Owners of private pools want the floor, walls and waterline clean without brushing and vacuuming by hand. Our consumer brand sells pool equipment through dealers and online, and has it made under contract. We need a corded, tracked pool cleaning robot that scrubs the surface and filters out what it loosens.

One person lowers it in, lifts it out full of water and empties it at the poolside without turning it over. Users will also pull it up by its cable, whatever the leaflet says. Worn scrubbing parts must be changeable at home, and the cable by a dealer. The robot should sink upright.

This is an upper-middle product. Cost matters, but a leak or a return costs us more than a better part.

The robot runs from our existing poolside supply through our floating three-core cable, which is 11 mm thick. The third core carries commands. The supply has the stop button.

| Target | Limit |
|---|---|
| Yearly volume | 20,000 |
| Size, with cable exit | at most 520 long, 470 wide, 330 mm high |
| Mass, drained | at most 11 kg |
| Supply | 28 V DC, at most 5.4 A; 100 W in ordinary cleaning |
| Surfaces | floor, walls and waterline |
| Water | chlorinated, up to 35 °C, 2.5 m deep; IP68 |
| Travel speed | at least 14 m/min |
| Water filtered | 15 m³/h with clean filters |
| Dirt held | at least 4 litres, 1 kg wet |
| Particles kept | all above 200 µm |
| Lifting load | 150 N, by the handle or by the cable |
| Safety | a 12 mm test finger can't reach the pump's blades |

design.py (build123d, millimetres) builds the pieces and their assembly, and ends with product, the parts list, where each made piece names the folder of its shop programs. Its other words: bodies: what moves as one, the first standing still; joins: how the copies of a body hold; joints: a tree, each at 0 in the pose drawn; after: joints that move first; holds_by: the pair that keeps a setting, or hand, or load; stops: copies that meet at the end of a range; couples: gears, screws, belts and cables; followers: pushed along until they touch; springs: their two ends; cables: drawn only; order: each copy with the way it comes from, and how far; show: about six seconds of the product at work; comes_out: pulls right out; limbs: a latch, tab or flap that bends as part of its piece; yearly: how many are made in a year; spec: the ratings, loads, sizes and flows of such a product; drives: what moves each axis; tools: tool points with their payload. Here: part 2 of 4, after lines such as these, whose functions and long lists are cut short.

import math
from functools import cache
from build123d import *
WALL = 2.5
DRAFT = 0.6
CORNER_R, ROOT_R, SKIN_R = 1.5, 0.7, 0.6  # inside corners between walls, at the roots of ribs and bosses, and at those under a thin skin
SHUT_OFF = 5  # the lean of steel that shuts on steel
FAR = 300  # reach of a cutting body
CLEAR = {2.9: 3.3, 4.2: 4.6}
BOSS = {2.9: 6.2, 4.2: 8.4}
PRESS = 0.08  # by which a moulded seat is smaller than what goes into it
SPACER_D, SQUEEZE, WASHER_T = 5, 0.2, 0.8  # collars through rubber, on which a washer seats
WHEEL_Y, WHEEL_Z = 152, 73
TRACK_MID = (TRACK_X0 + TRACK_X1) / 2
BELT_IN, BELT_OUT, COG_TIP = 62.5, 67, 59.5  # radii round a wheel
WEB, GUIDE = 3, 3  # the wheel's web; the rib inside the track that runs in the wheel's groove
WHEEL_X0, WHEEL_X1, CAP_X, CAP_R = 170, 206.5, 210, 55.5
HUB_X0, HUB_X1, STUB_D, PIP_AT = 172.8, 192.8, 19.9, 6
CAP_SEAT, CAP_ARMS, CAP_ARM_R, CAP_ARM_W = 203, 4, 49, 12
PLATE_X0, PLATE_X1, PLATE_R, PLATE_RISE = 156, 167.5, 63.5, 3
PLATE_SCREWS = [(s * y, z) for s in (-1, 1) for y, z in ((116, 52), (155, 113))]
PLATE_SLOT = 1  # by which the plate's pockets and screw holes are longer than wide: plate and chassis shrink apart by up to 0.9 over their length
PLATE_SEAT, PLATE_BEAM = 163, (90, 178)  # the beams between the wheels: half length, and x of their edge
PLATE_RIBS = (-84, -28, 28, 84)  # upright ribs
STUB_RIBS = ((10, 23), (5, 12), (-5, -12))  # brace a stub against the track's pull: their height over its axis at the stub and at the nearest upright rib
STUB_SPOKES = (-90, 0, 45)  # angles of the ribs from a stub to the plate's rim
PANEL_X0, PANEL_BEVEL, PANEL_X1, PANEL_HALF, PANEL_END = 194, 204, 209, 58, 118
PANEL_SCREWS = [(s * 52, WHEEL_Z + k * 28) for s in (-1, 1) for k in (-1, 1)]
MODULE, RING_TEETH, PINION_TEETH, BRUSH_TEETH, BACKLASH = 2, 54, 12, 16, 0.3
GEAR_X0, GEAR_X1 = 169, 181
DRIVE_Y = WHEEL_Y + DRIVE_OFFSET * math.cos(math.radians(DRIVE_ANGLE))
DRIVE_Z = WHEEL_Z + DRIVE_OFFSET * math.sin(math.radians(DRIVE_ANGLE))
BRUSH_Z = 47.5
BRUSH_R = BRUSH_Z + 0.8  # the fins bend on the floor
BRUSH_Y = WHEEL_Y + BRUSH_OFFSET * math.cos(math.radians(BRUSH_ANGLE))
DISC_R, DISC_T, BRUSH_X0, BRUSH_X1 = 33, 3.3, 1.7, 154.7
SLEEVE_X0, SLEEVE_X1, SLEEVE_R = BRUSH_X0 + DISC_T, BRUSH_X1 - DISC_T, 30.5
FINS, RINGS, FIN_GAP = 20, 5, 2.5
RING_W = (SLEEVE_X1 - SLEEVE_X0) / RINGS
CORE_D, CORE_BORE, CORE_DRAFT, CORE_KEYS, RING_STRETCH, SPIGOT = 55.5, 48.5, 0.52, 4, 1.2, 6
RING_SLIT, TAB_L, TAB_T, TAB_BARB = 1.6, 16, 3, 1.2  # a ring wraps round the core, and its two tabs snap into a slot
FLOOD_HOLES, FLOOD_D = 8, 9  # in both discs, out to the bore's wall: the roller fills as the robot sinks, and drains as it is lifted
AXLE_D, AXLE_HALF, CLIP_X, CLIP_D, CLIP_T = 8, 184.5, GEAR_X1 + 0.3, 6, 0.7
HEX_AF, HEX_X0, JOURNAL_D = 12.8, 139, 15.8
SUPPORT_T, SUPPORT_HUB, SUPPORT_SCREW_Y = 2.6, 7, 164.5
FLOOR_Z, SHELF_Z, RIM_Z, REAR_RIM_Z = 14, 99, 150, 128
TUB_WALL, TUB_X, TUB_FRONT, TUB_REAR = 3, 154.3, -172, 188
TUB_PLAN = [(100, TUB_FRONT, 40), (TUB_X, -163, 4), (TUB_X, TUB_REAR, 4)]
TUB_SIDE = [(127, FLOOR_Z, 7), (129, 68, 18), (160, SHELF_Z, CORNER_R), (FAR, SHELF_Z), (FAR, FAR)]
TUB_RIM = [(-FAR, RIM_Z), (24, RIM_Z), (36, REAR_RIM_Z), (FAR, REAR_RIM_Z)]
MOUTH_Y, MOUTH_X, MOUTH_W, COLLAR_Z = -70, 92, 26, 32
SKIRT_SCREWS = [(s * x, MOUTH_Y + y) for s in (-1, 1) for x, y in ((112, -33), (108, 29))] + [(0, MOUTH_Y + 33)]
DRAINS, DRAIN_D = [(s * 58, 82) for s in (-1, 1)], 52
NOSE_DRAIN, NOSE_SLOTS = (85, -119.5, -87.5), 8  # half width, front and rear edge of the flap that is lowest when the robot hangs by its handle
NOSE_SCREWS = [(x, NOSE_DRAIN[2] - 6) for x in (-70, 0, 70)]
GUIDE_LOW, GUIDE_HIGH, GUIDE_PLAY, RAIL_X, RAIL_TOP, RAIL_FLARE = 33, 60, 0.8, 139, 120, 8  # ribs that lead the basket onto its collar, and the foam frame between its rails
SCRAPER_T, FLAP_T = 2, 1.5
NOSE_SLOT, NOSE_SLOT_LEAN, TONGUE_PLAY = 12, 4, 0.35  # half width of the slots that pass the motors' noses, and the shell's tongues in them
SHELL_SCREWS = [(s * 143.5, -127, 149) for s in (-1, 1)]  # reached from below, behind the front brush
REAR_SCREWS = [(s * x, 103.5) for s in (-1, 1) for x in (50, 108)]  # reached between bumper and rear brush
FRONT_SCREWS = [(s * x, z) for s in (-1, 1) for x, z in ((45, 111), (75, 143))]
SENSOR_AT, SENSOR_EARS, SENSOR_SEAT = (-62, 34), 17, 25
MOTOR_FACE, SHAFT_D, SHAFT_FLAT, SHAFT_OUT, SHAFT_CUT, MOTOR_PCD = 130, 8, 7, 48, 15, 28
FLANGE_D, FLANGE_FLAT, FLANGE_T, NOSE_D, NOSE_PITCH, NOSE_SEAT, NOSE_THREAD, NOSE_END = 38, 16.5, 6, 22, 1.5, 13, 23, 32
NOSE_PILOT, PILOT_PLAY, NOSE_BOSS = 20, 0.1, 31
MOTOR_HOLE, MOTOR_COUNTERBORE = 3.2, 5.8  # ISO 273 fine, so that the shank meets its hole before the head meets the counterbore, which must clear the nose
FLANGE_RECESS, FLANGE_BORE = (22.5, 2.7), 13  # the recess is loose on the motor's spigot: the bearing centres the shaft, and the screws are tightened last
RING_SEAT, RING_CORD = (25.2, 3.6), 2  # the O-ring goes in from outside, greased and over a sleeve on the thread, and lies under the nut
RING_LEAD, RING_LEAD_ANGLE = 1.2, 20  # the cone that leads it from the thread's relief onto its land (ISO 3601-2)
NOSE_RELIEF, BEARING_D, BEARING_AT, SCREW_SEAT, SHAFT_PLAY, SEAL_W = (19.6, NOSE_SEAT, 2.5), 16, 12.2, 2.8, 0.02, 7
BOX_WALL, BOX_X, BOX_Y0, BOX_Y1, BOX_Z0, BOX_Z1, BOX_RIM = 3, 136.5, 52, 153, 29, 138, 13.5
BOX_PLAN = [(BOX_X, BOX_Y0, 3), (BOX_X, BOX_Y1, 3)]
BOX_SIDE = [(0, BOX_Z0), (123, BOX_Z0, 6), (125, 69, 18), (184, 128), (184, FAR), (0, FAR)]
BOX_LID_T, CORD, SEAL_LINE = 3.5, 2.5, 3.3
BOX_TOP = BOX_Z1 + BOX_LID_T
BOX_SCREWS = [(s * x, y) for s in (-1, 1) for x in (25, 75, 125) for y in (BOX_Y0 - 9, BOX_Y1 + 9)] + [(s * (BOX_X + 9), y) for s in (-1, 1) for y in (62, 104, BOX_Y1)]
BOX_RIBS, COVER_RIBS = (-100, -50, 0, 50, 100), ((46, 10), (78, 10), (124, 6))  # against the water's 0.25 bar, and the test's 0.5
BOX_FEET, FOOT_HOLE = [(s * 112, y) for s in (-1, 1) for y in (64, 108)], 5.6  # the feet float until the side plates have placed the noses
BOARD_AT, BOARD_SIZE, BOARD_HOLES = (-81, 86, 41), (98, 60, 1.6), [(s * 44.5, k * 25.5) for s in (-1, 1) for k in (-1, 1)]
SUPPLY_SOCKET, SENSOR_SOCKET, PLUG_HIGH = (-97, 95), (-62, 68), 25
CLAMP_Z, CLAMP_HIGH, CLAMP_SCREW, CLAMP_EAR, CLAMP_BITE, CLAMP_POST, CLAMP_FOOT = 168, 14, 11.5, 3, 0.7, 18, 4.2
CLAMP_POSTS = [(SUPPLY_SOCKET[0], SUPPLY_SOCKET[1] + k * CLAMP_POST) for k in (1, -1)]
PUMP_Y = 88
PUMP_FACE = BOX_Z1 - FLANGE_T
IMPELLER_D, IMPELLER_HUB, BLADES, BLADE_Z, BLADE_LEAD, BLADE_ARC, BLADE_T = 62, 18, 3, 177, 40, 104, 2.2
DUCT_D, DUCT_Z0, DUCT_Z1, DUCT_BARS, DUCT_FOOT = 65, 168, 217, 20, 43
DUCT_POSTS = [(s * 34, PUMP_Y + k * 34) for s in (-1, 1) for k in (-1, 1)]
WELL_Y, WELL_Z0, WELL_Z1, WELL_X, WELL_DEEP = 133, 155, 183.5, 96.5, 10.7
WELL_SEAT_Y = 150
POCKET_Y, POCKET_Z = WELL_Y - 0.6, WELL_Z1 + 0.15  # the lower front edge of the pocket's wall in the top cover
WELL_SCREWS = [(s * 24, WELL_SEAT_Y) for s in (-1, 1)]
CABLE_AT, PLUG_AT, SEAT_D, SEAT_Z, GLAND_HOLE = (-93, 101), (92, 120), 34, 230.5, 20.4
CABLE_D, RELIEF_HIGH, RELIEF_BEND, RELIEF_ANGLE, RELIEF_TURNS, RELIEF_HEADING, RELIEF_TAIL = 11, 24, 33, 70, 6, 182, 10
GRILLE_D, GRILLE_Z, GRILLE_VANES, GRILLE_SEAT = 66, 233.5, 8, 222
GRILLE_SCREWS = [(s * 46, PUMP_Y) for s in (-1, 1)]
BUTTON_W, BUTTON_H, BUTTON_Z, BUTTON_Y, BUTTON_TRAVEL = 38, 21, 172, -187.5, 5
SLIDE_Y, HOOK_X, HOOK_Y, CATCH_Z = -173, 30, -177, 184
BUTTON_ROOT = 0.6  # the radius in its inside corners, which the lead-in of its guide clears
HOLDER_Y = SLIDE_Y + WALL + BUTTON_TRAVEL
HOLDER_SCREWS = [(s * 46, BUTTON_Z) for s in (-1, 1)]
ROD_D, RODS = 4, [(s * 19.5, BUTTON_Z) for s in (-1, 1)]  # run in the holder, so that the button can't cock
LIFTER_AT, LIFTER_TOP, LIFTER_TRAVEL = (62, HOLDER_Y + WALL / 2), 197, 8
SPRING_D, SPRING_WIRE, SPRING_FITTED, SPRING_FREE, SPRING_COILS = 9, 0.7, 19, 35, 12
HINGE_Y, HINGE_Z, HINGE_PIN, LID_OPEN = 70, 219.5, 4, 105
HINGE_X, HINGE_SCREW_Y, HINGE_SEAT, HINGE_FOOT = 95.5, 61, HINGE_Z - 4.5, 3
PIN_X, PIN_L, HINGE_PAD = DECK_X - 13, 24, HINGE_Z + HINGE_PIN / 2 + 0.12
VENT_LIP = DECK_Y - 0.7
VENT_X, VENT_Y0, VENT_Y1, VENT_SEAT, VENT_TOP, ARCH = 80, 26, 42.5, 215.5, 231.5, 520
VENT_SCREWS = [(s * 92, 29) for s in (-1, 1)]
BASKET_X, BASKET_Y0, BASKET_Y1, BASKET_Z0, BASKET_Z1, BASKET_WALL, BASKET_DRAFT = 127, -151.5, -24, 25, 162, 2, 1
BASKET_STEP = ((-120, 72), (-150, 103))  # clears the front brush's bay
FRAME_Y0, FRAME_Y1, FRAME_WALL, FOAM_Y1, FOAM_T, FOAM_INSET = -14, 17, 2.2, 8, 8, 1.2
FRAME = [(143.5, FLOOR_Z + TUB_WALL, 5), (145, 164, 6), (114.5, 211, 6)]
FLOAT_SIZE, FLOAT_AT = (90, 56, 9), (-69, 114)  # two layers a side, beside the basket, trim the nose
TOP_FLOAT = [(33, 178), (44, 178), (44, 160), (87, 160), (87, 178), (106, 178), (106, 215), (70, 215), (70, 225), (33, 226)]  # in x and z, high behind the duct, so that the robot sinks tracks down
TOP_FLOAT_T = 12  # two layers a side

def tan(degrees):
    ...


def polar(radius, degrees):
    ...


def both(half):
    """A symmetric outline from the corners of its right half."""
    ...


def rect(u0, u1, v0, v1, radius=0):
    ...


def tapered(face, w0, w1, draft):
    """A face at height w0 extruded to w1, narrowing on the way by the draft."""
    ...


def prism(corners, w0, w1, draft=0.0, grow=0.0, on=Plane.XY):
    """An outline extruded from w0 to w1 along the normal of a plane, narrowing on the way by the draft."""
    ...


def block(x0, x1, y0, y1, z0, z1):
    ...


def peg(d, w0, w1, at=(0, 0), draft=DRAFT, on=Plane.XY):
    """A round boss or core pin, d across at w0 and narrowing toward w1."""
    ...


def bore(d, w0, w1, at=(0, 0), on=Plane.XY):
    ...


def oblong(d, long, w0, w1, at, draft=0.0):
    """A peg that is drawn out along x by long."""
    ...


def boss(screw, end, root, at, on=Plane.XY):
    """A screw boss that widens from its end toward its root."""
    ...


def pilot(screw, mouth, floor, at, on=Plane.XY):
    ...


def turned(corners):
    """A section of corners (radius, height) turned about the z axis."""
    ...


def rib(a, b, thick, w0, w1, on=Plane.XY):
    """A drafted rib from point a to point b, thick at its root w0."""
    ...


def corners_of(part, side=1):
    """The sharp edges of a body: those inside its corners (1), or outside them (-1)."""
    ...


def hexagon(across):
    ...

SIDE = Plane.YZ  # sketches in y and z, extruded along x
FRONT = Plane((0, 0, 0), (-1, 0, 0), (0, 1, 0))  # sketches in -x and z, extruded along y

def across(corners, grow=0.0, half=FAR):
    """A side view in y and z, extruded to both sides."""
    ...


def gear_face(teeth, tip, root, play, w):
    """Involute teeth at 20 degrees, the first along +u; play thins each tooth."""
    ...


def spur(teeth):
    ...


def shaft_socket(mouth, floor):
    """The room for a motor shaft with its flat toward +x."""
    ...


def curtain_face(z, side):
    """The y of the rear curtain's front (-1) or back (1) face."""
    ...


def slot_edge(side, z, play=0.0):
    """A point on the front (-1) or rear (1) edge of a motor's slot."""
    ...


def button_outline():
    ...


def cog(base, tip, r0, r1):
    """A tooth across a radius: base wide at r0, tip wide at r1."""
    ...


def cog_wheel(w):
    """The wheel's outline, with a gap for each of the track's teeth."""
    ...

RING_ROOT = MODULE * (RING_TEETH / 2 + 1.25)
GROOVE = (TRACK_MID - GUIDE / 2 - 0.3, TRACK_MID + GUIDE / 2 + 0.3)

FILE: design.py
def make_wheel():
    web0, web1 = TRACK_MID - WEB / 2, TRACK_MID + WEB / 2
    with BuildPart() as wheel:
        add([tapered(cog_wheel(side), side, end, DRAFT) for side, end in zip(GROOVE, (WHEEL_X0, WHEEL_X1))] + [bore(2 * COG_TIP - 1.4, *GROOVE)])
        ring = gear_face(RING_TEETH, RING_ROOT, MODULE * (RING_TEETH / 2 - 0.7), -BACKLASH / 2, web0)
        add([tapered(ring, web0, WHEEL_X0 - 1, -DRAFT), peg(2 * RING_ROOT - 0.4, web1, WHEEL_X1 + 1, draft=-DRAFT)], mode=Mode.SUBTRACT)
        add([peg(28.6, HUB_X0, web0, draft=-DRAFT), peg(28.6, HUB_X1, web1, draft=-DRAFT)])
        with PolarLocations(0, CAP_ARMS):
            add([rib((9.5, s * 8.5), (RING_ROOT, s * 8.5), 2, web1, CAP_SEAT) - prism([(0, HUB_X1 - 1), (17, HUB_X1 - 1), (49, CAP_SEAT + 1), (0, CAP_SEAT + 1)], -20, 20, on=Plane.XZ) for s in (-1, 1)])
        fillet([edge for edge in corners_of(wheel.part) if math.hypot(edge.position_at(0).X, edge.position_at(0).Y) < RING_ROOT and (edge.is_closed or edge.center().Z > TRACK_MID)], ROOT_R)  # not the gear's teeth
        with PolarLocations(0, CAP_ARMS):
            add(prism(rect(CAP_ARM_R - 4.2, CAP_ARM_R + 0.15, -CAP_ARM_W / 2 - 0.3, CAP_ARM_W / 2 + 0.3), web0 - 1, web1 + 1), mode=Mode.SUBTRACT)
            add(prism([(14, 14, 3), (47, 14, 5), (38, 38, 24), (14, 47, 5)], web0 - 1, web1 + 1), mode=Mode.SUBTRACT)  # window between two spokes
        seat = (23 - PRESS) / 2  # of the 20 x 23 bush, with a lead-in at each end
        add(turned([(0, HUB_X0), (12, HUB_X0), (11.9, HUB_X0 + 2.4), (seat, HUB_X0 + 3), (seat, HUB_X1 - 3), (11.9, HUB_X1 - 2.4), (12, HUB_X1), (0, HUB_X1)]), mode=Mode.SUBTRACT)
    return wheel.part


def make_wheel_retainer():
    end = HUB_X1 + 0.4
    with BuildPart() as retainer:
        add(turned([(CLEAR[4.2] / 2, end), (16, end), (16, end + 1.5), (14.8, end + 2.7), (CLEAR[4.2] / 2, end + 2.7)]))
        add([peg(2.8, end, end - 1.1, (s * PIP_AT, 0), 2) for s in (-1, 1)])  # keep the wheel from turning it, and with it the screw
    return retainer.part


def snap_arm(radius, width, root, catch, barb):
    """An arm that hangs from root, with a barb under catch; the barb's eased tip lets it be levered off."""
    section = [(radius + barb + 0.35, root), (radius - 1.85, root), (radius - 1.6, catch - 3), (radius - 0.6, catch - 3), (radius + barb, catch - 0.8), (radius + barb, catch - 0.2), (radius + barb - 0.2, catch), (radius - 0.1, catch)]
    return prism(section, -width, width, on=Plane.XZ) & prism(rect(0, FAR, -width / 2, width / 2), root, catch - 3.2, DRAFT)


def make_wheel_cap():
    with BuildPart() as cap:
        with BuildSketch(Plane.XZ):
            with BuildLine():
                Polyline((49, CAP_X - 0.8), (CAP_R - 0.6, CAP_X - 2.6), (CAP_R - 0.1, CAP_X - 3.4), (CAP_R, CAP_SEAT), (CAP_R - 1.9, CAP_SEAT), (CAP_R - 2.2, CAP_X - 4.3), (48.6, CAP_X - 2.9))
                ThreePointArc((48.6, CAP_X - 2.9), (27, CAP_X - 2.3), (5, CAP_X - 2.1))
                Polyline((5, CAP_X - 2.1), (0, CAP_X - 2.1), (0, CAP_X), (5, CAP_X))
                ThreePointArc((5, CAP_X), (27, CAP_X - 0.2), (49, CAP_X - 0.8))
            make_face()
        revolve(axis=Axis.Z)
        with PolarLocations(0, CAP_ARMS):
            add(snap_arm(CAP_ARM_R, CAP_ARM_W, CAP_X - 2, TRACK_MID - WEB / 2 - 0.1, 0.75))
    return cap.part


def on_plate(y, z):
    return y, z - WHEEL_Z


def make_side_plate():
    face, stub_end = PLATE_X0 + 2.8, HUB_X1 + 0.4
    wheels, brushes, drives = ([(s * y, z - WHEEL_Z) for s in (-1, 1)] for y, z in ((WHEEL_Y, WHEEL_Z), (BRUSH_Y, BRUSH_Z), (DRIVE_Y, DRIVE_Z)))
    screws, towers = [on_plate(*at) for at in PLATE_SCREWS], [on_plate(*at) for at in PANEL_SCREWS]
    with BuildPart() as plate:
        with BuildSketch(Plane.XY.offset(PLATE_X0)):
            with Locations((0, PLATE_RISE)):
                SlotCenterToCenter(2 * WHEEL_Y, 2 * PLATE_R)
        extrude(amount=PLATE_X1 - PLATE_X0, taper=1)
        with BuildSketch(Plane.XY.offset(PLATE_X1)):
            with Locations((0, PLATE_RISE)):
                SlotCenterToCenter(2 * WHEEL_Y, 2 * PLATE_R - 5)
        extrude(amount=face - PLATE_X1, taper=1, mode=Mode.SUBTRACT)
        fillet(corners_of(plate.part), CORNER_R)
        stiffeners = [rib((u, PLATE_RISE - PLATE_R + 2), (u, PLATE_RISE + PLATE_R - 2), 2, face, PLATE_X1) for u in PLATE_RIBS] + [rib((-WHEEL_Y + 14, 0), (WHEEL_Y - 14, 0), 2, face, PLATE_X1)]
        stiffeners += [rib((-PLATE_BEAM[0], v), (PLATE_BEAM[0], v), 2.2, face, PLATE_BEAM[1]) for v in sorted({v for u, v in towers})]  # bear the track's tension
        stiffeners += [rib((s * WHEEL_Y, near), (s * PLATE_RIBS[-1], far), 2, face, PLATE_X1) for s in (-1, 1) for near, far in STUB_RIBS]
        stiffeners += [rib((s * WHEEL_Y, PLATE_RISE), (s * (WHEEL_Y + u), PLATE_RISE + v), 2, face, PLATE_X1) for s in (-1, 1) for u, v in (polar(PLATE_R - 2, angle) for angle in STUB_SPOKES)]
        stiffeners += [peg(NOSE_PILOT + 5.6, PILOT_END, face, at, -1) for at in drives]
        add(stiffeners + [peg(14.5, PANEL_X0, face, at, -1.5) for at in towers] + [oblong(13.6, PLATE_SLOT, PLATE_SEAT + WALL, face, at, -1) for at in screws] + [peg(23, PLATE_X0 + 11, face, at, -1) for at in brushes])
        with Locations(*wheels):  # stub axles
            add(turned([(0, face), (15.3, face), (15, HUB_X0 - 1.8), (STUB_D / 2, HUB_X0 - 1.8), (STUB_D / 2, stub_end - 0.6), (STUB_D / 2 - 0.6, stub_end), (0, stub_end)]))
            add(turned([(0, PLATE_X0), (12.4, PLATE_X0), (12.1, HUB_X0 - 4.8), (7.1, HUB_X0 - 4.8), (6.8, stub_end - 3), (4.1, stub_end - 3), (3.9, stub_end - 14), (0, stub_end - 14)]), mode=Mode.SUBTRACT)
        fillet(corners_of(plate.part), ROOT_R)
        add([peg(3, stub_end, stub_end - 1.3, (u + s * PIP_AT, v), 2) for u, v in wheels for s in (-1, 1)], mode=Mode.SUBTRACT)
        add([peg(9.6, PANEL_X0 - WALL, PLATE_X0, at, -1.5) for at in towers] + [oblong(BOSS[4.2] + 0.4, PLATE_SLOT, PLATE_SEAT, PLATE_X0, at, -1) for at in screws], mode=Mode.SUBTRACT)
        add([oblong(CLEAR[4.2], PLATE_SLOT, PLATE_X0, PANEL_X0, at) for at in screws], mode=Mode.SUBTRACT)
        add([bore(CLEAR[4.2], PLATE_X0, PANEL_X0, at) for at in towers] + [pilot(4.2, stub_end, stub_end - 11.8, at) for at in wheels], mode=Mode.SUBTRACT)
        add([bore(18 - PRESS, PLATE_X0, PLATE_X1, at) for at in brushes], mode=Mode.SUBTRACT)  # seats of the 16 x 18 bushes
        with Locations(*drives):  # the seal flange's nose registers here, so that one piece sets the gears' centre distance
            add([bore(NOSE_PILOT, PLATE_X0, PILOT_END), peg(NOSE_PILOT + 1.4, PLATE_X0, PLATE_X0 + 1.2, draft=30)], mode=Mode.SUBTRACT)
    return plate.part


def panel_body(depth):
    bevel, skirt = PANEL_BEVEL - depth * 0.6, PANEL_BEVEL - 6 - depth
    radius = CORNER_R if depth else 0
    slab = across(both([(PANEL_HALF + 0.1 - depth, skirt), (PANEL_HALF - depth, bevel, radius), (PANEL_HALF - 7 - depth * 0.3, PANEL_X1 - depth, radius)]))
    clear = BELT_IN + 1.2 + depth
    seat = turned([(0, skirt - 1), (clear - 0.15, skirt - 1), (clear, bevel, radius), (clear + 8.4 - depth * 0.7, PANEL_X1 + 1 - depth), (0, PANEL_X1 + 1)])
    return (slab & prism(rect(depth - PANEL_END, PANEL_END - depth, -70, 70), skirt, FAR, 1)) - [seat.translate((s * WHEEL_Y, 0, 0)) for s in (-1, 1)]


def make_side_panel():
    with BuildPart() as room:
        add(panel_body(2.2))
        fillet([edge for edge in corners_of(room.part, -1) if edge.length > 10 and edge.center().Z > PANEL_BEVEL], ROOT_R)
    with BuildPart() as panel:
        add(panel_body(0))
        add(room.part, mode=Mode.SUBTRACT)
        with Locations(*[on_plate(*at) for at in PANEL_SCREWS]):
            add(peg(7.6, PANEL_X0, PANEL_X1 - 1, draft=-DRAFT))
        fillet(corners_of(panel.part).filter_by(lambda edge: edge.is_closed), ROOT_R)
        add([pilot(4.2, PANEL_X0, PANEL_X1 - 2.2, on_plate(*at)) for at in PANEL_SCREWS], mode=Mode.SUBTRACT)
    return panel.part


SHAFT_END, PILOT_END = MOTOR_FACE + SHAFT_OUT, MOTOR_FACE + NOSE_END


def make_drive_pinion():
    hub = SHAFT_END - SHAFT_CUT
    with BuildPart() as pinion:
        add([spur(PINION_TEETH), peg(13.4, hub, GEAR_X0, draft=-DRAFT)])
        add(peg(15.6, GEAR_X1, GEAR_X0 + 2, draft=1) - peg(11.8, SHAFT_END + WALL, GEAR_X0, draft=-1), mode=Mode.SUBTRACT)
        add([shaft_socket(hub, SHAFT_END), bore(4.4, SHAFT_END, GEAR_X1)], mode=Mode.SUBTRACT)
    return pinion.part


def make_brush_gear():
    with BuildPart() as gear:
        add([spur(BRUSH_TEETH), peg(JOURNAL_D, GEAR_X0, BRUSH_X1, draft=0.52), prism(hexagon(HEX_AF), BRUSH_X1, HEX_X0, DRAFT)])
        add(peg(22, GEAR_X1, GEAR_X0 + 3, draft=1) - peg(13.4, GEAR_X1, GEAR_X0, draft=-1), mode=Mode.SUBTRACT)
        add([peg(AXLE_D + 0.25, GEAR_X0 - 6, end, draft=-0.52) for end in (HEX_X0, GEAR_X1)], mode=Mode.SUBTRACT)
    return gear.part


def core_outside(less=0.0):
    """The core's tube with the keys that stop the rings from slipping; the tabs take the place of the last."""
    key = prism(cog(5.8, 2.6, CORE_D / 2 - 1, CORE_D / 2 + 1), SLEEVE_X0 - 0.5, SLEEVE_X1)
    return bore(CORE_D - less, SLEEVE_X0 - 0.5, SLEEVE_X1) + [key.rotate(Axis.Z, 360 * k / CORE_KEYS) for k in range(CORE_KEYS - 1)]


CORE_MOUTH = CORE_BORE + 2 * (SLEEVE_X1 - SLEEVE_X0) * tan(CORE_DRAFT)


def drive_lugs(grow):
    return [prism(rect(CORE_MOUTH / 2 - 2 - 9 * grow, CORE_MOUTH / 2 + 1.6 + 20 * grow, -4, 4), SLEEVE_X1, SLEEVE_X1 - SPIGOT - 3 * grow, 1, grow).rotate(Axis.Z, 45 + 360 * k / CORE_KEYS) for k in range(CORE_KEYS)]

def flood_holes(reach, w0, w1):
    return [peg(FLOOD_D, w0, w1, polar(reach - FLOOD_D / 2, 360 * (k + 0.5) / FLOOD_HOLES)) for k in range(FLOOD_HOLES)]


def tab_slots():
    half, middles = RING_SLIT / 2 + TAB_T, [SLEEVE_X0 + (k + 0.5) * RING_W for k in range(RINGS)]
    return [prism(rect(-half, half, w - TAB_L / 2 - 0.5, w + TAB_L / 2 + 0.5), CORE_BORE / 2 - 1, DISC_R, -DRAFT, on=SIDE) for w in middles]


def make_brush_core():
    seat = SUPPORT_HUB + 1.3
    with BuildPart() as core:
        add([turned([(0, BRUSH_X0), (DISC_R - 1, BRUSH_X0), (DISC_R, BRUSH_X0 + 1), (DISC_R, SLEEVE_X0 - 0.7), (CORE_D / 2 - 1, SLEEVE_X0), (0, SLEEVE_X0)]), core_outside()])
        add(peg(CORE_BORE, SLEEVE_X0, SLEEVE_X1, draft=-CORE_DRAFT), mode=Mode.SUBTRACT)
        add(turned([(0, SLEEVE_X0), (11, SLEEVE_X0), (10.8, seat + WALL), (7.7, seat + WALL), (7.5, seat + 9), (0, seat + 9)]))
        add([peg(16.6, BRUSH_X0, seat, draft=1), bore(10 - PRESS, seat, seat + 9), *drive_lugs(0.1)], mode=Mode.SUBTRACT)  # seat of the 8 x 10 bush
        add(flood_holes(CORE_BORE / 2 - 0.2, SLEEVE_X0, BRUSH_X0) + tab_slots(), mode=Mode.SUBTRACT)
    return core.part


def make_brush_end():
    with BuildPart() as end:
        disc = turned([(0, SLEEVE_X1), (DISC_R - 0.5, SLEEVE_X1), (DISC_R, SLEEVE_X1 + 0.5), (DISC_R, BRUSH_X1 - 1), (DISC_R - 1, BRUSH_X1), (0, BRUSH_X1)])
        add([disc, peg(CORE_MOUTH + PRESS, SLEEVE_X1, SLEEVE_X1 - SPIGOT), *drive_lugs(0)])
        add(peg(CORE_MOUTH - 4.4, SLEEVE_X1, HEX_X0, draft=-DRAFT), mode=Mode.SUBTRACT)
        add(peg(19.4, HEX_X0, SLEEVE_X1, draft=-DRAFT))
        with PolarLocations(0, CORE_KEYS):
            add(rib((9, 0), (CORE_MOUTH / 2 - 1.5, 0), 1.8, SLEEVE_X1, SLEEVE_X1 - SPIGOT + 1))
        add([prism(hexagon(HEX_AF), BRUSH_X1, HEX_X0, DRAFT, 0.1), *flood_holes(CORE_MOUTH / 2 - 2.4, SLEEVE_X1, BRUSH_X1)], mode=Mode.SUBTRACT)
    return end.part


def make_brush_ring():
    """Comes off by hand, with the roller in place."""
    tip, middle = math.sqrt(BRUSH_R ** 2 - 0.6 ** 2), SLEEVE_X0 + RING_W / 2
    slit, side, catch = RING_SLIT / 2, RING_SLIT / 2 + TAB_T, CORE_BORE / 2 - 0.6
    tab = [(SLEEVE_R - 1, slit), (SLEEVE_R - 1, side), (catch, side), (catch, side + TAB_BARB), (catch - 0.8, side + TAB_BARB), (catch - 4, slit + 1.6), (catch - 4, slit)]
    with BuildPart() as ring:
        add(bore(2 * SLEEVE_R, SLEEVE_X0, SLEEVE_X0 + RING_W))
        with PolarLocations(0, FINS, 180 / FINS):
            add(prism(cog(2.2, 1.2, SLEEVE_R - 0.5, tip), SLEEVE_X0 + FIN_GAP / 2, SLEEVE_X0 + RING_W - FIN_GAP / 2))
        add([core_outside(RING_STRETCH), block(0, FAR, -slit, slit, 0, FAR)], mode=Mode.SUBTRACT)
        add([prism([(u, s * v) for u, v in tab], middle - TAB_L / 2, middle + TAB_L / 2) for s in (-1, 1)])
    return ring.part


def make_brush_axle():
    r, groove = AXLE_D / 2, CLIP_X + CLIP_T + 0.05  # grooves for DIN 6799 size 6
    half = [(r, CLIP_X), (CLIP_D / 2, CLIP_X), (CLIP_D / 2, groove), (r, groove), (r, AXLE_HALF - 0.6), (r - 0.6, AXLE_HALF), (0, AXLE_HALF)]
    with BuildPart() as axle:
        add(turned([*half, *((a, -w) for a, w in reversed(half))]))
    return axle.part


def support_hole():
    return pilot(4.2, SHELF_Z + 3, SHELF_Z - 12.5, (0, 0), Plane((SUPPORT_SCREW_Y, 0, 0), (1, 0, 0), (0, 1, 0)))


def make_axle_support():
    """The narrow bearer between two brush halves."""
    with BuildPart() as support:
        add(prism([(129.3, 44, 3), (BRUSH_Y + 1, BRUSH_Z - 15, 14), (BRUSH_Y + 18, BRUSH_Z + 3, 14), (171, SHELF_Z), (160.2, SHELF_Z, CORNER_R), (129.8, 68.2, 18)], -SUPPORT_T / 2, SUPPORT_T / 2))
        add([peg(13.6, 0, s * SUPPORT_HUB, (BRUSH_Y, BRUSH_Z)) for s in (-1, 1)])
        add(bore(BOSS[4.2], SHELF_Z - 14.5, SHELF_Z, on=Plane((SUPPORT_SCREW_Y, 0, 0), (1, 0, 0), (0, 1, 0))))
        add([bore(AXLE_D - PRESS, -SUPPORT_HUB, SUPPORT_HUB, (BRUSH_Y, BRUSH_Z)), support_hole()], mode=Mode.SUBTRACT)
    return support.part


# ======== Chassis
def tub_body(depth):
    plan = [(x, y, max(radius, depth + 2)) for x, y, radius in TUB_PLAN]
    return across(both(TUB_SIDE), -depth) & prism(both(plan), RIM_Z + depth, 0, DRAFT, -depth)


def above_rim():
    return across([*TUB_RIM, (FAR, FAR), (-FAR, FAR)])


def mouth(grow=0.0):
    return [(x, y, MOUTH_W / 2 - 3 + grow) for x, y, _ in rect(-MOUTH_X - grow, MOUTH_X + grow, MOUTH_Y - MOUTH_W / 2 - grow, MOUTH_Y + MOUTH_W / 2 + grow)]


def front_holes():
    return [bore(CLEAR[4.2], TUB_FRONT - 8, TUB_FRONT + 5, (-x, z), FRONT) for x, z in FRONT_SCREWS]


def pinion_slots():
    slot = [*((*slot_edge(k, DRIVE_Z - NOSE_SLOT), 10) for k in (-1, 1)), *(slot_edge(k, RIM_Z) for k in (1, -1))]
    return [prism(slot, s * 145, s * 158, on=SIDE) for s in (-1, 1)]


def drain_holes():
    return [(x + u, y + v) for x, y in DRAINS for u, v in (polar(15, 45 + 90 * k) for k in range(4))]


def nose_slots():
    half, front, rear = NOSE_DRAIN
    pitch = 2 * (half - 5) / NOSE_SLOTS
    return [prism(rect(x + 2, x + pitch - 2, front + 4, rear - 13.5, 2), FLOOR_Z, FLOOR_Z + TUB_WALL) for x in (pitch * k - half + 5 for k in range(NOSE_SLOTS))]


def guide(foot, way, ramp, length, low, high, thick):
    """A rib on the floor that runs from foot along way. Its edge stands upright to the height low, and leans back by ramp up to the height high."""
    face = Plane((*foot, 0), (*way, 0), (way[1], -way[0], 0))
    end = (foot[0] + way[0] * length, foot[1] + way[1] * length)
    return rib(foot, end, thick, FLOOR_Z + TUB_WALL, high) & prism([(-1, 0), (-1, low - (high - low) / ramp), (ramp, high), (FAR, high), (FAR, 0)], -5, 5, on=face)


def basket_guides():
    shrink = (BASKET_Z1 - BASKET_Z0) * tan(BASKET_DRAFT) - GUIDE_PLAY
    side, rear, front = BASKET_X - shrink, BASKET_Y1 - shrink, BASKET_STEP[0][0] + (BASKET_STEP[0][1] - BASKET_Z0) * tan(BASKET_DRAFT) - GUIDE_PLAY
    sides = [((s * side, MOUTH_Y + k * 24), (s, 0), 11, TUB_X - side - 2) for s in (-1, 1) for k in (-1, 1)]
    ends = [rib for x in (-57, 57) for rib in (((x, rear), (0, 1), 9, FRAME_Y0 - rear - 1), ((x, front), (0, -1), 5.5, 7))]
    return [[guide(*place, GUIDE_LOW, GUIDE_HIGH, 2.6) for place in places] for places in (sides, ends)]


def frame_rails():
    ends = ((FRAME_Y0 - 0.4, -1), (FRAME_Y1 + 0.4, 1))
    rails = [rib((s * RAIL_X, y + k * 1.8), (s * 153, y + k * 1.8), 3.6, FLOOR_Z + TUB_WALL, RAIL_TOP) for s in (-1, 1) for y, k in ends]
    return rails, [guide((s * RAIL_X, y + k * 0.1), (0, k), RAIL_FLARE, RAIL_FLARE + 1, RAIL_TOP - 2, RAIL_TOP + 14, 3.8) for s in (-1, 1) for y, k in ends]


def screw_well(x, y, top, wall=0.0, reach=0.0):
    """The shaft in the side wall through which a driver reaches a shell screw from below."""
    inner, outer = abs(x) - 4.6, TUB_X - 4.4 + wall + reach
    return prism(rect(*sorted((math.copysign(inner, x), math.copysign(outer, x))), y - 4.6, y + 4.6, 3), top, 0, -DRAFT, wall)


def rear_pilots():
    return [pilot(4.2, curtain_face(z, -1), TUB_REAR - 12, (-x, z), FRONT) for x, z in REAR_SCREWS]


SPACERS = [(at, FLOOR_Z - thick + SQUEEZE) for places, thick in ((SKIRT_SCREWS, SCRAPER_T), (DRAINS + NOSE_SCREWS, FLAP_T)) for at in places]  # where, and how far down
SPRUE_Z = FLOOR_Z - SCRAPER_T + SQUEEZE


def make_chassis():
    floor = FLOOR_Z + TUB_WALL
    sensor = [(SENSOR_AT[0] + s * SENSOR_EARS, SENSOR_AT[1]) for s in (-1, 1)]
    (rails, flares), (side_guides, end_guides) = frame_rails(), basket_guides()
    with BuildPart() as room:
        add(tub_body(TUB_WALL))
        add([screw_well(x, y, z, 2.2, 4.2) for x, y, z in SHELL_SCREWS], mode=Mode.SUBTRACT)
        fillet(corners_of(room.part, -1).filter_by_position(Axis.Z, 0, RIM_Z), CORNER_R)
        add(rails + side_guides, mode=Mode.SUBTRACT)
        add([rib((-152, y), (152, y), 2, floor, floor + 7) for y in (FRAME_Y0 - 2.2, FRAME_Y1 + 2.2)], mode=Mode.SUBTRACT)
        add([boss(2.9, BASKET_Z0, FLOOR_Z, at) for at, _ in SPACERS] + [boss(2.9, SENSOR_SEAT, FLOOR_Z, at) for at in sensor], mode=Mode.SUBTRACT)
        add([rib((s * 142, FOAM_Y1), (s * 154, FOAM_Y1), 4.2, floor, RIM_Z - 1) - prism(both([(FRAME[0][0], 0), FRAME[1][:2]]), FRAME_Y0, FRAME_Y1, grow=0.5, on=FRONT) for s in (-1, 1)], mode=Mode.SUBTRACT)  # close on the frame's sides, and stop its lugs if it is the wrong way round
        add(prism(mouth(), FLOOR_Z, COLLAR_Z - 3, 1, 2.4), mode=Mode.SUBTRACT)  # the basket slips over this collar
        add([prism(rect(x - 4.4, x + 4.4, TUB_REAR - 14, TUB_REAR), SHELF_Z, z + 4.3, DRAFT) for x, z in REAR_SCREWS], mode=Mode.SUBTRACT)
        fillet(corners_of(room.part, -1).filter_by_position(Axis.Z, 0, RIM_Z), ROOT_R)
        add([*flares, *end_guides, prism(mouth(), COLLAR_Z - 3, COLLAR_Z, 25, 2.1)], mode=Mode.SUBTRACT)
        add(tub_body(TUB_WALL) & prism(rect(-4.5, 4.5, TUB_FRONT, -SUPPORT_SCREW_Y), SHELF_Z, SHELF_Z + 9, -SHUT_OFF))  # the flat seat of the front bearer's screw
        add(peg(6, floor, floor - 1.5, draft=20))  # over the sprue's pad
    with BuildPart() as tub:
        add(tub_body(0))
        add([room.part, above_rim()], mode=Mode.SUBTRACT)
        add([peg(SPACER_D, FLOOR_Z, low, at) for at, low in SPACERS] + [peg(9, FLOOR_Z, SPRUE_Z, draft=20)])
        add([bore(BOSS[4.2] - 0.4, TUB_REAR - 2, curtain_face(z, -1), (-x, z), FRONT) for x, z in REAR_SCREWS])
        add([peg(BOSS[4.2], s * PLATE_SEAT, s * (TUB_X - 2.2), at, -DRAFT, SIDE) for s in (-1, 1) for at in PLATE_SCREWS])
        fillet([edge for edge in corners_of(tub.part) if edge.is_closed and abs(edge.center().X) > TUB_X - 2], ROOT_R)
        add([pilot(4.2, s * PLATE_SEAT, s * (TUB_X - 5), at, SIDE) for s in (-1, 1) for at in PLATE_SCREWS] + front_holes() + rear_pilots(), mode=Mode.SUBTRACT)
        add([screw_well(x, y, z - TUB_WALL) for x, y, z in SHELL_SCREWS] + [bore(CLEAR[4.2], z - 4, z + 1, (x, y)) for x, y, z in SHELL_SCREWS], mode=Mode.SUBTRACT)
        add(pinion_slots() + nose_slots() + [prism(mouth(), FLOOR_Z, COLLAR_Z + 1, 1)], mode=Mode.SUBTRACT)
        add([pilot(2.9, low, BASKET_Z0 - 1.8, at) for at, low in SPACERS] + [pilot(2.9, SENSOR_SEAT, floor - 0.5, at) for at in sensor], mode=Mode.SUBTRACT)
        add([bore(13, FLOOR_Z, floor, at) for at in drain_holes()] + [bore(10.4, FLOOR_Z, floor, SENSOR_AT)] + [bore(FOOT_HOLE, FLOOR_Z, floor, at) for at in BOX_FEET], mode=Mode.SUBTRACT)
        add([bore(CLEAR[4.2], SHELF_Z, SHELF_Z + TUB_WALL, (0, s * SUPPORT_SCREW_Y)) for s in (-1, 1)], mode=Mode.SUBTRACT)
    return tub.part


def make_scraper():
    """A soft skirt behind and beside the suction mouth."""
    def horseshoe(grow, w0, w1, draft=0.0, width=2.4):
        x, y0, y1 = 103, MOUTH_Y - 40, MOUTH_Y + 24
        return prism([(x, y0), (x + width, y0), (x + width, y1 + width, 5 + width), (-x - width, y1 + width, 5 + width), (-x - width, y0), (-x, y0), (-x, y1, 5), (x, y1, 5)], w0, w1, draft, grow)

    with BuildPart() as scraper:
        add([horseshoe(0, FLOOR_Z - SCRAPER_T, FLOOR_Z, width=15), horseshoe(0, FLOOR_Z - SCRAPER_T, 2.5, 3)])
        add([bore(SPACER_D, FLOOR_Z - SCRAPER_T, FLOOR_Z, at) for at in SKIRT_SCREWS], mode=Mode.SUBTRACT)
    return scraper.part


def make_drain_flap():
    with BuildPart() as flap:
        with BuildSketch():
            Circle(DRAIN_D / 2)
            Circle(SPACER_D / 2, mode=Mode.SUBTRACT)
        extrude(amount=FLAP_T)
    return flap.part


def make_nose_flap():
    half, front, rear = NOSE_DRAIN
    return sheet(rect(-half, half, front, rear, 4), FLAP_T, [(*at, SPACER_D) for at in NOSE_SCREWS])


def make_float():
    with BuildPart() as float_block:
        with BuildSketch():
            RectangleRounded(*FLOAT_SIZE[:2], 4)
        extrude(amount=FLOAT_SIZE[2])
    return float_block.part


def make_top_float():
    """Black closed-cell polyethylene foam of 40 kg/m3, on the front of the hand pocket's wall."""
    return sheet([(x, z - POCKET_Z, 3) for x, z in TOP_FLOAT], TOP_FLOAT_T)


# ======== Sealed motor unit
def box_body(grow):
    return across(BOX_SIDE, grow - BOX_WALL) & prism(both(BOX_PLAN), BOX_Z1 + 1, 0, DRAFT, grow)


def box_rim(w0, w1, draft=0.0):
    return prism(both(BOX_PLAN), w0, w1, draft, BOX_RIM)


def board_screws():
    return [(BOARD_AT[0] + x, BOARD_AT[1] + y) for x, y in BOARD_HOLES]


NOSE_X = MOTOR_FACE + FLANGE_T


def nose_hole():
    """The way of a seal flange through its boss, with the O-ring's seat and its lead-in; z = 0 is the motor's face."""
    r, seat, deep = NOSE_D / 2 + 0.05, RING_SEAT[0] / 2, NOSE_SEAT - RING_SEAT[1]
    return turned([(0, 0), (r, 0), (r, deep), (seat, deep), (seat, NOSE_SEAT - 0.9), (seat + 0.45, NOSE_SEAT), (0, NOSE_SEAT)])


def make_motor_box():
    drive, floor = (DRIVE_Y, DRIVE_Z), BOX_Z0 + BOX_WALL
    with BuildPart() as room:
        add(box_body(0))
        fillet(corners_of(room.part, -1).filter_by_position(Axis.Z, 0, BOX_Z1), CORNER_R)
        add([block(*sorted((s * NOSE_X, s * (NOSE_X + 2))), DRIVE_Y - 6, DRIVE_Y + 6, DRIVE_Z, DRIVE_Z + 17) for s in (-1, 1)], mode=Mode.SUBTRACT)  # lands that hold the seal flanges square
        add([rib((s * (MOTOR_FACE + 1), y), (s * (BOX_X + 1), y), 3.4, 60, DRIVE_Z - FLANGE_FLAT - 0.2) for s in (-1, 1) for y in (DRIVE_Y - 7, DRIVE_Y + 7)], mode=Mode.SUBTRACT)  # their flats lie on these
        add([boss(2.9, BOARD_AT[2], BOX_Z0, at) for at in board_screws()], mode=Mode.SUBTRACT)
    with BuildPart() as box:
        add([box_body(BOX_WALL) - block(-FAR, FAR, 0, FAR, BOX_Z1 - 1, FAR), box_rim(BOX_Z1, BOX_Z1 - 4, 1)])
        fillet(corners_of(box.part).filter_by_position(Axis.Z, BOX_Z1 - 5, BOX_Z1), CORNER_R)
        add([boss(2.9, BOX_Z1 - 13, BOX_Z1 - 2, at) for at in BOX_SCREWS] + [boss(4.2, FLOOR_Z + TUB_WALL, BOX_Z0 + 1, at) for at in BOX_FEET])
        add([rib((x, BOX_Y0), (x, BOX_Y0 - BOX_RIM + 1), 3.3, BOX_Z1 - 2, BOX_Z0 + 5) for x in BOX_RIBS])
        add([peg(NOSE_BOSS, s * (MOTOR_FACE + NOSE_SEAT), s * (BOX_X + 1), drive, -2, SIDE) for s in (-1, 1)])
        fillet(corners_of(box.part), ROOT_R)
        add(room.part, mode=Mode.SUBTRACT)
        add(prism(both(BOX_PLAN), BOX_Z1, BOX_Z1 - 2, 2, SEAL_LINE + 1.7) - prism(both(BOX_PLAN), BOX_Z1, BOX_Z1 - 2, -2, SEAL_LINE - 1.7), mode=Mode.SUBTRACT)  # groove for the cord
        add([pilot(2.9, BOX_Z1, BOX_Z1 - 11, at) for at in BOX_SCREWS] + [pilot(2.9, BOARD_AT[2], floor, at) for at in board_screws()], mode=Mode.SUBTRACT)
        add([pilot(4.2, FLOOR_Z + TUB_WALL, BOX_Z0, at) for at in BOX_FEET] + [place * nose_hole() for place in FLANGES[:2]], mode=Mode.SUBTRACT)
    return box.part


def make_box_cover():
    with BuildPart() as cover:
        add([box_rim(BOX_Z1, BOX_TOP, 1), peg(NOSE_BOSS, PUMP_FACE + NOSE_SEAT, BOX_TOP, (0, PUMP_Y), -2)])
        add([boss(4.2, DUCT_Z0, BOX_TOP, at) for at in DUCT_POSTS] + [boss(4.2, CLAMP_Z, BOX_TOP, at) for at in CLAMP_POSTS] + [boss(2.9, WELL_Z0 - 2.2, BOX_TOP, at) for at in WELL_SCREWS])
        add([rib((s * x, BOX_Y0 + 2), (s * x, BOX_Y1 - 2), 2.4, BOX_TOP, BOX_TOP + high) for s in (-1, 1) for x, high in COVER_RIBS] + [rib((s * 46, 116), (s * 124, 116), 2.2, BOX_TOP, BOX_TOP + 6) for s in (-1, 1)])
        seat = [(-124, BOX_TOP), (124, BOX_TOP), (124, BOX_TOP + 6), (80, WELL_Z0 - 2.2), (-80, WELL_Z0 - 2.2), (-124, BOX_TOP + 6)]
        add([rib((-124, y), (124, y), 2.6, BOX_TOP, WELL_Z0) & prism(seat, 140, 160, on=FRONT) for y in (WELL_SEAT_Y - 3.6, WELL_SEAT_Y + 3.6)])  # carry the handle well
        add(prism(both(BOX_PLAN), BOX_Z1, BOX_Z1 - 2.5, 2, -0.25) - prism(both(BOX_PLAN), BOX_Z1, BOX_Z1 - 2.5, -2, -2.2))  # lip that centres it in the box
        add(rib((-9, PUMP_Y + FLANGE_FLAT + 1.6), (9, PUMP_Y + FLANGE_FLAT + 1.6), 2.8, BOX_Z1, PUMP_FACE + 1))  # stops the seal flange by its flat
        add([FLANGES[2] * nose_hole(), bore(20.2, 130, 150, SUPPLY_SOCKET), bore(12.2, 130, 150, SENSOR_SOCKET)] + [bore(CLEAR[2.9], 130, 150, at) for at in BOX_SCREWS], mode=Mode.SUBTRACT)
        add([pilot(4.2, DUCT_Z0, BOX_TOP, at) for at in DUCT_POSTS] + [pilot(4.2, CLAMP_Z, BOX_TOP, at) for at in CLAMP_POSTS] + [pilot(2.9, WELL_Z0, BOX_TOP, at) for at in WELL_SCREWS], mode=Mode.SUBTRACT)
    return cover.part


def motor_screws():
    return [polar(MOTOR_PCD / 2, 45 + 90 * k) for k in range(4)]


def make_seal_flange():
    """Carries a motor through the box's wall, with a bearing and two lip seals in its nose. With its brass nut it leads the pump's 19 W to the water at about 1.3 K/W."""
    (recess, deep), (relief, relief_at, relief_w), r, nose = FLANGE_RECESS, NOSE_RELIEF, NOSE_D / 2, (NOSE_PILOT - PILOT_PLAY) / 2
    with BuildPart() as flange:
        add(turned([(recess / 2, 0), (FLANGE_D / 2, 0), (FLANGE_D / 2, FLANGE_T), (r, FLANGE_T), (r, relief_at - RING_LEAD), (r - RING_LEAD * tan(RING_LEAD_ANGLE), relief_at),
                    (relief / 2, relief_at), (relief / 2, relief_at + relief_w), (r, relief_at + relief_w), (r, NOSE_THREAD - (r - nose)), (nose, NOSE_THREAD), (nose, NOSE_END - 0.5), (nose - 0.5, NOSE_END), (BEARING_D / 2 + 0.4, NOSE_END),
                    (BEARING_D / 2, NOSE_END - 0.7), (BEARING_D / 2, BEARING_AT), (FLANGE_BORE / 2, BEARING_AT), (FLANGE_BORE / 2, deep), (recess / 2, deep)]))
        add([bore(MOTOR_HOLE, 0, FLANGE_T, at) for at in motor_screws()] + [bore(MOTOR_COUNTERBORE, SCREW_SEAT, FLANGE_T, at) for at in motor_screws()], mode=Mode.SUBTRACT)
        add(block(-FAR, FAR, FLANGE_FLAT, FAR, 0, FLANGE_T), mode=Mode.SUBTRACT)  # takes the motor's torque
    return flange.part


def blade(below, above, arc=(0, BLADE_ARC), radii=(IMPELLER_HUB / 2 - 1.5, IMPELLER_D / 2), flare=0.0):
    """A left-handed screw blade, from below to above its middle face. Its underside reaches further by flare, outward and at both ends."""
    def section(angle):
        z, ahead = BLADE_Z + BLADE_LEAD * angle / 360, flare * (1 - 2 * (angle - arc[0]) / (arc[1] - arc[0]))
        return Wire.make_polygon([(radii[0], ahead, z - below), (radii[1] + flare, ahead, z - below), (radii[1], 0, z + above), (radii[0], 0, z + above)]).rotate(Axis.Z, -angle)

    return Solid.make_loft([section(arc[0] + (arc[1] - arc[0]) * k / 8) for k in range(9)])


def under_blade():
    return blade(20, 0, radii=(6.5, IMPELLER_D / 2 + 4), flare=20 * tan(SHUT_OFF)) - block(-FAR, FAR, -FAR, FAR, 0, BLADE_Z - 2)


def make_impeller():
    end, r = PUMP_FACE + SHAFT_OUT, IMPELLER_HUB / 2
    top = BLADE_Z + BLADE_LEAD * BLADE_ARC / 360 + 2
    with BuildPart() as impeller:
        add(turned([(0, end - SHAFT_CUT), (6.4, end - SHAFT_CUT), (6.8, BLADE_Z - 6), (r - 0.7, BLADE_Z - 2), (r, BLADE_Z - 2), (r - 0.15, top), (r - 0.8, top + 1), (0, top + 1)]))
        with PolarLocations(0, BLADES):
            add(under_blade() - peg(2 * r - 0.8, BLADE_Z - 3, top, draft=-DRAFT), mode=Mode.SUBTRACT)  # there the hub's draft runs the other way
        with PolarLocations(0, BLADES):
            add(blade(BLADE_T / 2, BLADE_T / 2))
        add([shaft_socket(end - SHAFT_CUT, end), bore(4.4, end, top), peg(11.4, top + 1, end + WALL, draft=1)], mode=Mode.SUBTRACT)
    return impeller.part


def make_duct():
    """Shrouds the impeller; the bars of its foot keep fingers and stones out."""
    r = DUCT_D / 2
    with BuildPart() as duct:
        add(turned([(r, DUCT_Z0), (DUCT_FOOT, DUCT_Z0), (DUCT_FOOT, DUCT_Z0 + WALL), (r + 2.3, DUCT_Z0 + WALL, CORNER_R), (r + 1.7, DUCT_Z1), (r - 0.55, DUCT_Z1)]))
        ears = [(x, y - PUMP_Y) for x, y in DUCT_POSTS]
        add([bore(13, DUCT_Z0, DUCT_Z0 + WALL, at) for at in ears])
        with PolarLocations(0, DUCT_BARS, 360 / DUCT_BARS / 2):
            add(rib((r + 1.5, 0), (DUCT_FOOT - 1, 0), 2.6, DUCT_Z0, BOX_TOP + 0.3))
        fillet(corners_of(duct.part), ROOT_R)
        add([bore(CLEAR[4.2], DUCT_Z0, DUCT_Z0 + WALL, at) for at in ears], mode=Mode.SUBTRACT)
    return duct.part


def make_grille():
    r, deep, skirt = GRILLE_D / 2, GRILLE_Z - 6, DUCT_D / 2 + 4.4
    with BuildPart() as grille:
        add(turned([(r - 2.6, deep), (r - 2.45, GRILLE_Z), (r, GRILLE_Z), (r + 0.3, GRILLE_SEAT), (skirt, GRILLE_SEAT), (skirt - 0.1, DUCT_Z1 - 4), (skirt - 2, DUCT_Z1 - 4), (skirt - 2.3, GRILLE_SEAT - 2.2), (r - 2.2, GRILLE_SEAT - 2.2)]))
        ears = [(x, y - PUMP_Y) for x, y in GRILLE_SCREWS]
        add([prism(rect(*sorted((x * 0.77, x * 1.1)), -5, 5, 2), GRILLE_SEAT - 2.2, GRILLE_SEAT) for x, _ in ears])
        add([peg(2 * mid + 1.8, deep, GRILLE_Z, draft=1) - peg(2 * mid - 1.8, deep, GRILLE_Z, draft=-1) for mid in (20.5, 6)] + [peg(11, GRILLE_Z - 2, GRILLE_Z - 0.5)])
        arc = Edge.make_three_point_arc((*polar(6, 0), deep), (*polar(20.5, 48), deep), (*polar(r - 1.4, 70), deep))
        sides = [[arc @ t + (arc % t).cross(Vector(0, 0, s * 0.85)) for t in (0, 0.5, 1)] for s in (-1, 1)]
        vane = Wire([Edge.make_three_point_arc(*sides[0]), Edge.make_line(sides[0][2], sides[1][2]), Edge.make_three_point_arc(*sides[1][::-1]), Edge.make_line(sides[1][0], sides[0][0])])
        with PolarLocations(0, GRILLE_VANES):  # swirl vanes
            add(tapered(Face(vane), deep, GRILLE_Z, 1))
        add([bore(CLEAR[2.9], DUCT_Z1, GRILLE_SEAT, at) for at in ears], mode=Mode.SUBTRACT)
    return grille.part


def make_blanking_cap():
    with BuildPart() as cap:
        r, catch = GLAND_HOLE / 2 - 0.1, SEAT_Z - 3.05
        bead = [(r, SEAT_Z), (r, catch), (r + 0.45, catch - 0.1), (r + 0.45, catch - 0.6), (r - 0.5, catch - 3), (r - 1.2, catch - 3)]
        add(turned([(0, SEAT_Z + 6), (7, SEAT_Z + 6, 14), (13, SEAT_Z + 2.6, 2), (13.2, SEAT_Z), *bead, (r - 1.35, SEAT_Z + 2.8), (6, SEAT_Z + 3.8), (0, SEAT_Z + 3.8)]))
    return cap.part


def make_cable_clamp():
    """One of two like halves that anchor the cable above its plug. Their feet are slotted, so that the halves close before they are screwed to their posts."""
    r, middle, reach = CABLE_D / 2, CLAMP_HIGH / 2, CLAMP_SCREW + 4
    with BuildPart() as clamp:
        add([bore(CABLE_D + 6, 0, CLAMP_HIGH), block(0, CLAMP_EAR, -reach, reach, 0, CLAMP_HIGH), peg(BOSS[2.9], 12, 0, (CLAMP_SCREW, middle), -DRAFT, SIDE)])
        add(prism(rect(-reach, reach, 0, CLAMP_HIGH, 3), 0, 12, DRAFT, on=SIDE), mode=Mode.INTERSECT)
        add(prism(rect(-6.5, 6.5, 0, CLAMP_FOOT), 0, CLAMP_POST + 5, DRAFT, on=SIDE))
        add([bore(CLEAR[4.2], 0, CLAMP_FOOT, (CLAMP_POST, 0)), prism(rect(-CLEAR[4.2] / 2, CLEAR[4.2] / 2, -1, CLAMP_FOOT + 1), CLAMP_POST, CLAMP_POST + 6, -DRAFT, on=SIDE)], mode=Mode.SUBTRACT)
        ribs = [corner for z in (middle - 4, middle, middle + 4) for corner in ((r, z - 1.2), (r - CLAMP_BITE, z - 0.3), (r - CLAMP_BITE, z + 0.3), (r, z + 1.2))]  # bite into the jacket
        add(turned([(0, 0), (r, 0), *ribs, (r, CLAMP_HIGH), (0, CLAMP_HIGH)]), mode=Mode.SUBTRACT)
        add([pilot(2.9, 0, 12, (CLAMP_SCREW, middle), SIDE), bore(CLEAR[2.9], 0, CLAMP_EAR, (-CLAMP_SCREW, middle), SIDE)], mode=Mode.SUBTRACT)
    return clamp.part


# ======== Lid fittings
def arch(crown):
    return bore(2 * ARCH, 0, 60, (0, crown - ARCH), FRONT)


def under_vent_lip(grow=0.0):
    """The room that the deck's edge needs as the lid swings."""
    chamfer = peg(2 * (ARCH - 2 + grow), VENT_LIP - 0.9, VENT_LIP + 1.5, (0, VENT_TOP - ARCH), -60, FRONT)
    return arch(VENT_TOP - 1.8 + grow) + chamfer

def make_lid_vent():
    """The grooved black bracket at the lid's rear edge; its small holes let the air out as the robot sinks."""
    plan = both([(VENT_X - 6.2, VENT_Y0 + 0.15, 11.8), (VENT_X + 3.2, VENT_Y1), (VENT_X + 3.4, VENT_LIP + 0.2, 1)])
    with BuildPart() as vent:
        add(prism(plan, 210, 235, DRAFT) & arch(VENT_TOP))
        add([arch(VENT_TOP - 11), under_vent_lip() & prism(rect(-100, 100, VENT_Y1 - 0.2, 59), 210, 235, DRAFT)], mode=Mode.SUBTRACT)
        add([prism([(s * 73.5, VENT_Y0 + 6), (s * 96, VENT_Y0 - 2.5, 3), (s * 96, VENT_Y0 + 7, 3), (s * 78, VENT_Y1 - 3)], VENT_SEAT - 2.2, VENT_SEAT) for s in (-1, 1)])
        add(vent_cells(), mode=Mode.SUBTRACT)
        add([bore(CLEAR[2.9], 210, 216, at) for at in VENT_SCREWS], mode=Mode.SUBTRACT)
    return vent.part


def vent_cells():
    plan = prism(both([(VENT_X - 8, VENT_Y0 + 2.4, 9.5), (VENT_X - 0.5, VENT_Y1 - 2.2, 1)]), 210, 235, DRAFT) & arch(VENT_TOP - 2)
    webs = [rib((x, VENT_Y0), (x, VENT_Y1), 1.8, 235, 210) for x in range(-50, 51, 25)]
    grooves = [prism(rect(-x, x, y, y + 3, 1), 235, 220, DRAFT) - arch(VENT_TOP - 0.8) for x, y in ((69, VENT_Y0 + 4), (73, VENT_Y0 + 10))]
    return [plan - webs, *grooves, *(bore(2, 220, 235, (x + 12.5, VENT_Y0 + 11.5)) for x in range(-75, 51, 25))]


def hinge_eye():
    r = HINGE_PAD - HINGE_Z
    return bore(2 * r, -9, 9, (HINGE_Y, HINGE_Z), SIDE) + block(-9, 9, HINGE_Y - r, HINGE_Y + r, HINGE_Z, HINGE_PAD)


def hinge_coring():
    return peg(3.6, HINGE_Z - 4.2, HINGE_SEAT - HINGE_FOOT, (0, HINGE_Y), -2)


def make_hinge_block():
    """Screwed under the lid's arm, it shuts a hinge pin in against the lid's ribs."""
    sole, top = HINGE_SEAT - HINGE_FOOT, HINGE_PAD - 0.15
    with BuildPart() as hinge:
        add(across([(HINGE_SCREW_Y - 5, sole), (HINGE_Y + 4.9, sole), (HINGE_Y + 4.7, top, 1), (HINGE_Y - 4.7, top, 1), (HINGE_Y - 4.85, HINGE_SEAT, 0.6), (HINGE_SCREW_Y - 5, HINGE_SEAT)]))
        add(prism(rect(-4, 4, HINGE_SCREW_Y - 4.5, HINGE_Y + 9, 1), sole, HINGE_Z + 3, DRAFT), mode=Mode.INTERSECT)
        add([hinge_eye(), hinge_coring(), bore(CLEAR[2.9], sole, HINGE_SEAT, (0, HINGE_SCREW_Y))], mode=Mode.SUBTRACT)
    return hinge.part


def make_button():
    back = SLIDE_Y + WALL
    with BuildPart() as button:
        add(prism(button_outline(), SLIDE_Y, BUTTON_Y, DRAFT, on=FRONT))
        fillet(button.edges().group_by(Axis.Y)[0], 1)
        add(prism(both([(22, BUTTON_Z - 12, 2), (22, CATCH_Z - 6, 2), (HOOK_X + 6, CATCH_Z - 4, 2), (HOOK_X + 6, CATCH_Z + 6, 2)]), SLIDE_Y, back, on=FRONT))
        nose = across([(SLIDE_Y, CATCH_Z), (HOOK_Y + 0.4, CATCH_Z + 0.05), (HOOK_Y + 0.4, CATCH_Z + 0.7), (SLIDE_Y, CATCH_Z + 5)], half=3.5)
        with Locations((HOOK_X, 0, 0), (-HOOK_X, 0, 0)):
            add(nose)
        add(prism(button_outline(), back, HOLDER_Y - SPRING_FITTED, DRAFT, -2.1, FRONT), mode=Mode.SUBTRACT)
        fillet(corners_of(button.part), BUTTON_ROOT)
        add([spring_peg(HOLDER_Y - SPRING_FITTED, 5)] + [peg(ROD_D, back, HOLDER_Y + WALL + 1, at, 0.52, FRONT) for at in RODS])
    return button.part


def spring_peg(root, long):
    return peg(SPRING_D - 2, root, root + long, (0, BUTTON_Z), 2, FRONT) - peg(SPRING_D - 5.4, root, root + long, (0, BUTTON_Z), -2, FRONT)


LIFTER_FLOOR = LIFTER_TOP - WALL - SPRING_FITTED


def lifter_bore():
    return peg(12.5, LIFTER_FLOOR, LIFTER_TOP, LIFTER_AT, -DRAFT) + bore(5.9, LIFTER_FLOOR - 4, LIFTER_FLOOR, LIFTER_AT)


def make_button_holder():
    with BuildPart() as holder:
        add(prism([(-LIFTER_AT[0], LIFTER_FLOOR - WALL), (-53, LIFTER_FLOOR - WALL), (-51, BUTTON_Z - 8, 3), (52, BUTTON_Z - 8, 3), (52, BUTTON_Z + 16, 3), (-LIFTER_AT[0], BUTTON_Z + 16)], HOLDER_Y, HOLDER_Y + WALL, on=FRONT))
        ends = rect(-FAR, FAR, LIFTER_FLOOR - WALL, LIFTER_TOP - 2.5)
        add([bore(16.4, LIFTER_FLOOR - 5, LIFTER_TOP, LIFTER_AT) & prism(ends, LIFTER_AT[1], LIFTER_AT[1] + s * 9, DRAFT, on=FRONT) for s in (-1, 1)] + [spring_peg(HOLDER_Y, -4)])
        add([lifter_bore()] + [bore(CLEAR[2.9], HOLDER_Y, HOLDER_Y + WALL, (-x, z), FRONT) for x, z in HOLDER_SCREWS], mode=Mode.SUBTRACT)
        add([bore(ROD_D + 0.2, HOLDER_Y, HOLDER_Y + WALL, at, FRONT) for at in RODS], mode=Mode.SUBTRACT)
    return holder.part


LIFTER_END = LIFTER_FLOOR - WALL - LIFTER_TRAVEL


def make_lid_lifter():
    """A sprung plunger that pops the lid up when the latch lets go."""
    seat = LIFTER_TOP - WALL
    with BuildPart() as lifter:
        add(turned([(0, LIFTER_TOP), (5.2, LIFTER_TOP), (6.1, LIFTER_TOP - 0.9), (5.95, LIFTER_TOP - 15), (4.85, LIFTER_TOP - 15), (4.7, seat), (2.8, seat), (2.5, LIFTER_END), (0, LIFTER_END)]))
        add(pilot(2.9, LIFTER_END, LIFTER_END + 12, (0, 0)), mode=Mode.SUBTRACT)
    return lifter.part


def make_spring():
    with BuildPart() as spring:
        with BuildSketch():
            Circle(SPRING_D / 2)
            Circle(SPRING_D / 2 - SPRING_WIRE, mode=Mode.SUBTRACT)
        extrude(amount=SPRING_FITTED)
    return spring.part


# ======== Filters
BASKET_PLAN = rect(-BASKET_X, BASKET_X, BASKET_Y0, BASKET_Y1, 12)
BASKET_WINDOWS = {  # (from, to, low, high) on each wall; the walls' sketches are seen from outside or inside alike
    "side": [(-136, -90, 111, 146), (-84, -40, 96, 146), (-105, -40, 36, 84)],
    "rear": [(x, x + 51, z0, z1) for x in range(-111, 111, 57) for z0, z1 in ((36, 90), (96, 143))],
    "upper front": [(x, x + 46, 110, 147) for x in (-111, -60, 14, 65)],
    "lower front": [(x, x + 51, 34, 64) for x in range(-111, 111, 57)],
}


def basket_body(depth):
    (y0, z0), (y1, z1) = BASKET_STEP
    lean = tan(BASKET_DRAFT)
    steps = [(y0 + (z0 - BASKET_Z0) * lean, BASKET_Z0, 4), (0, BASKET_Z0), (0, 200), (-170, 200), (-170, z1 + (z1 - z0) * (170 + y1) / (y0 - y1)), (y0, z0, 6)]
    return across(steps, -depth) & prism(BASKET_PLAN, BASKET_Z1, 0, BASKET_DRAFT, -depth)
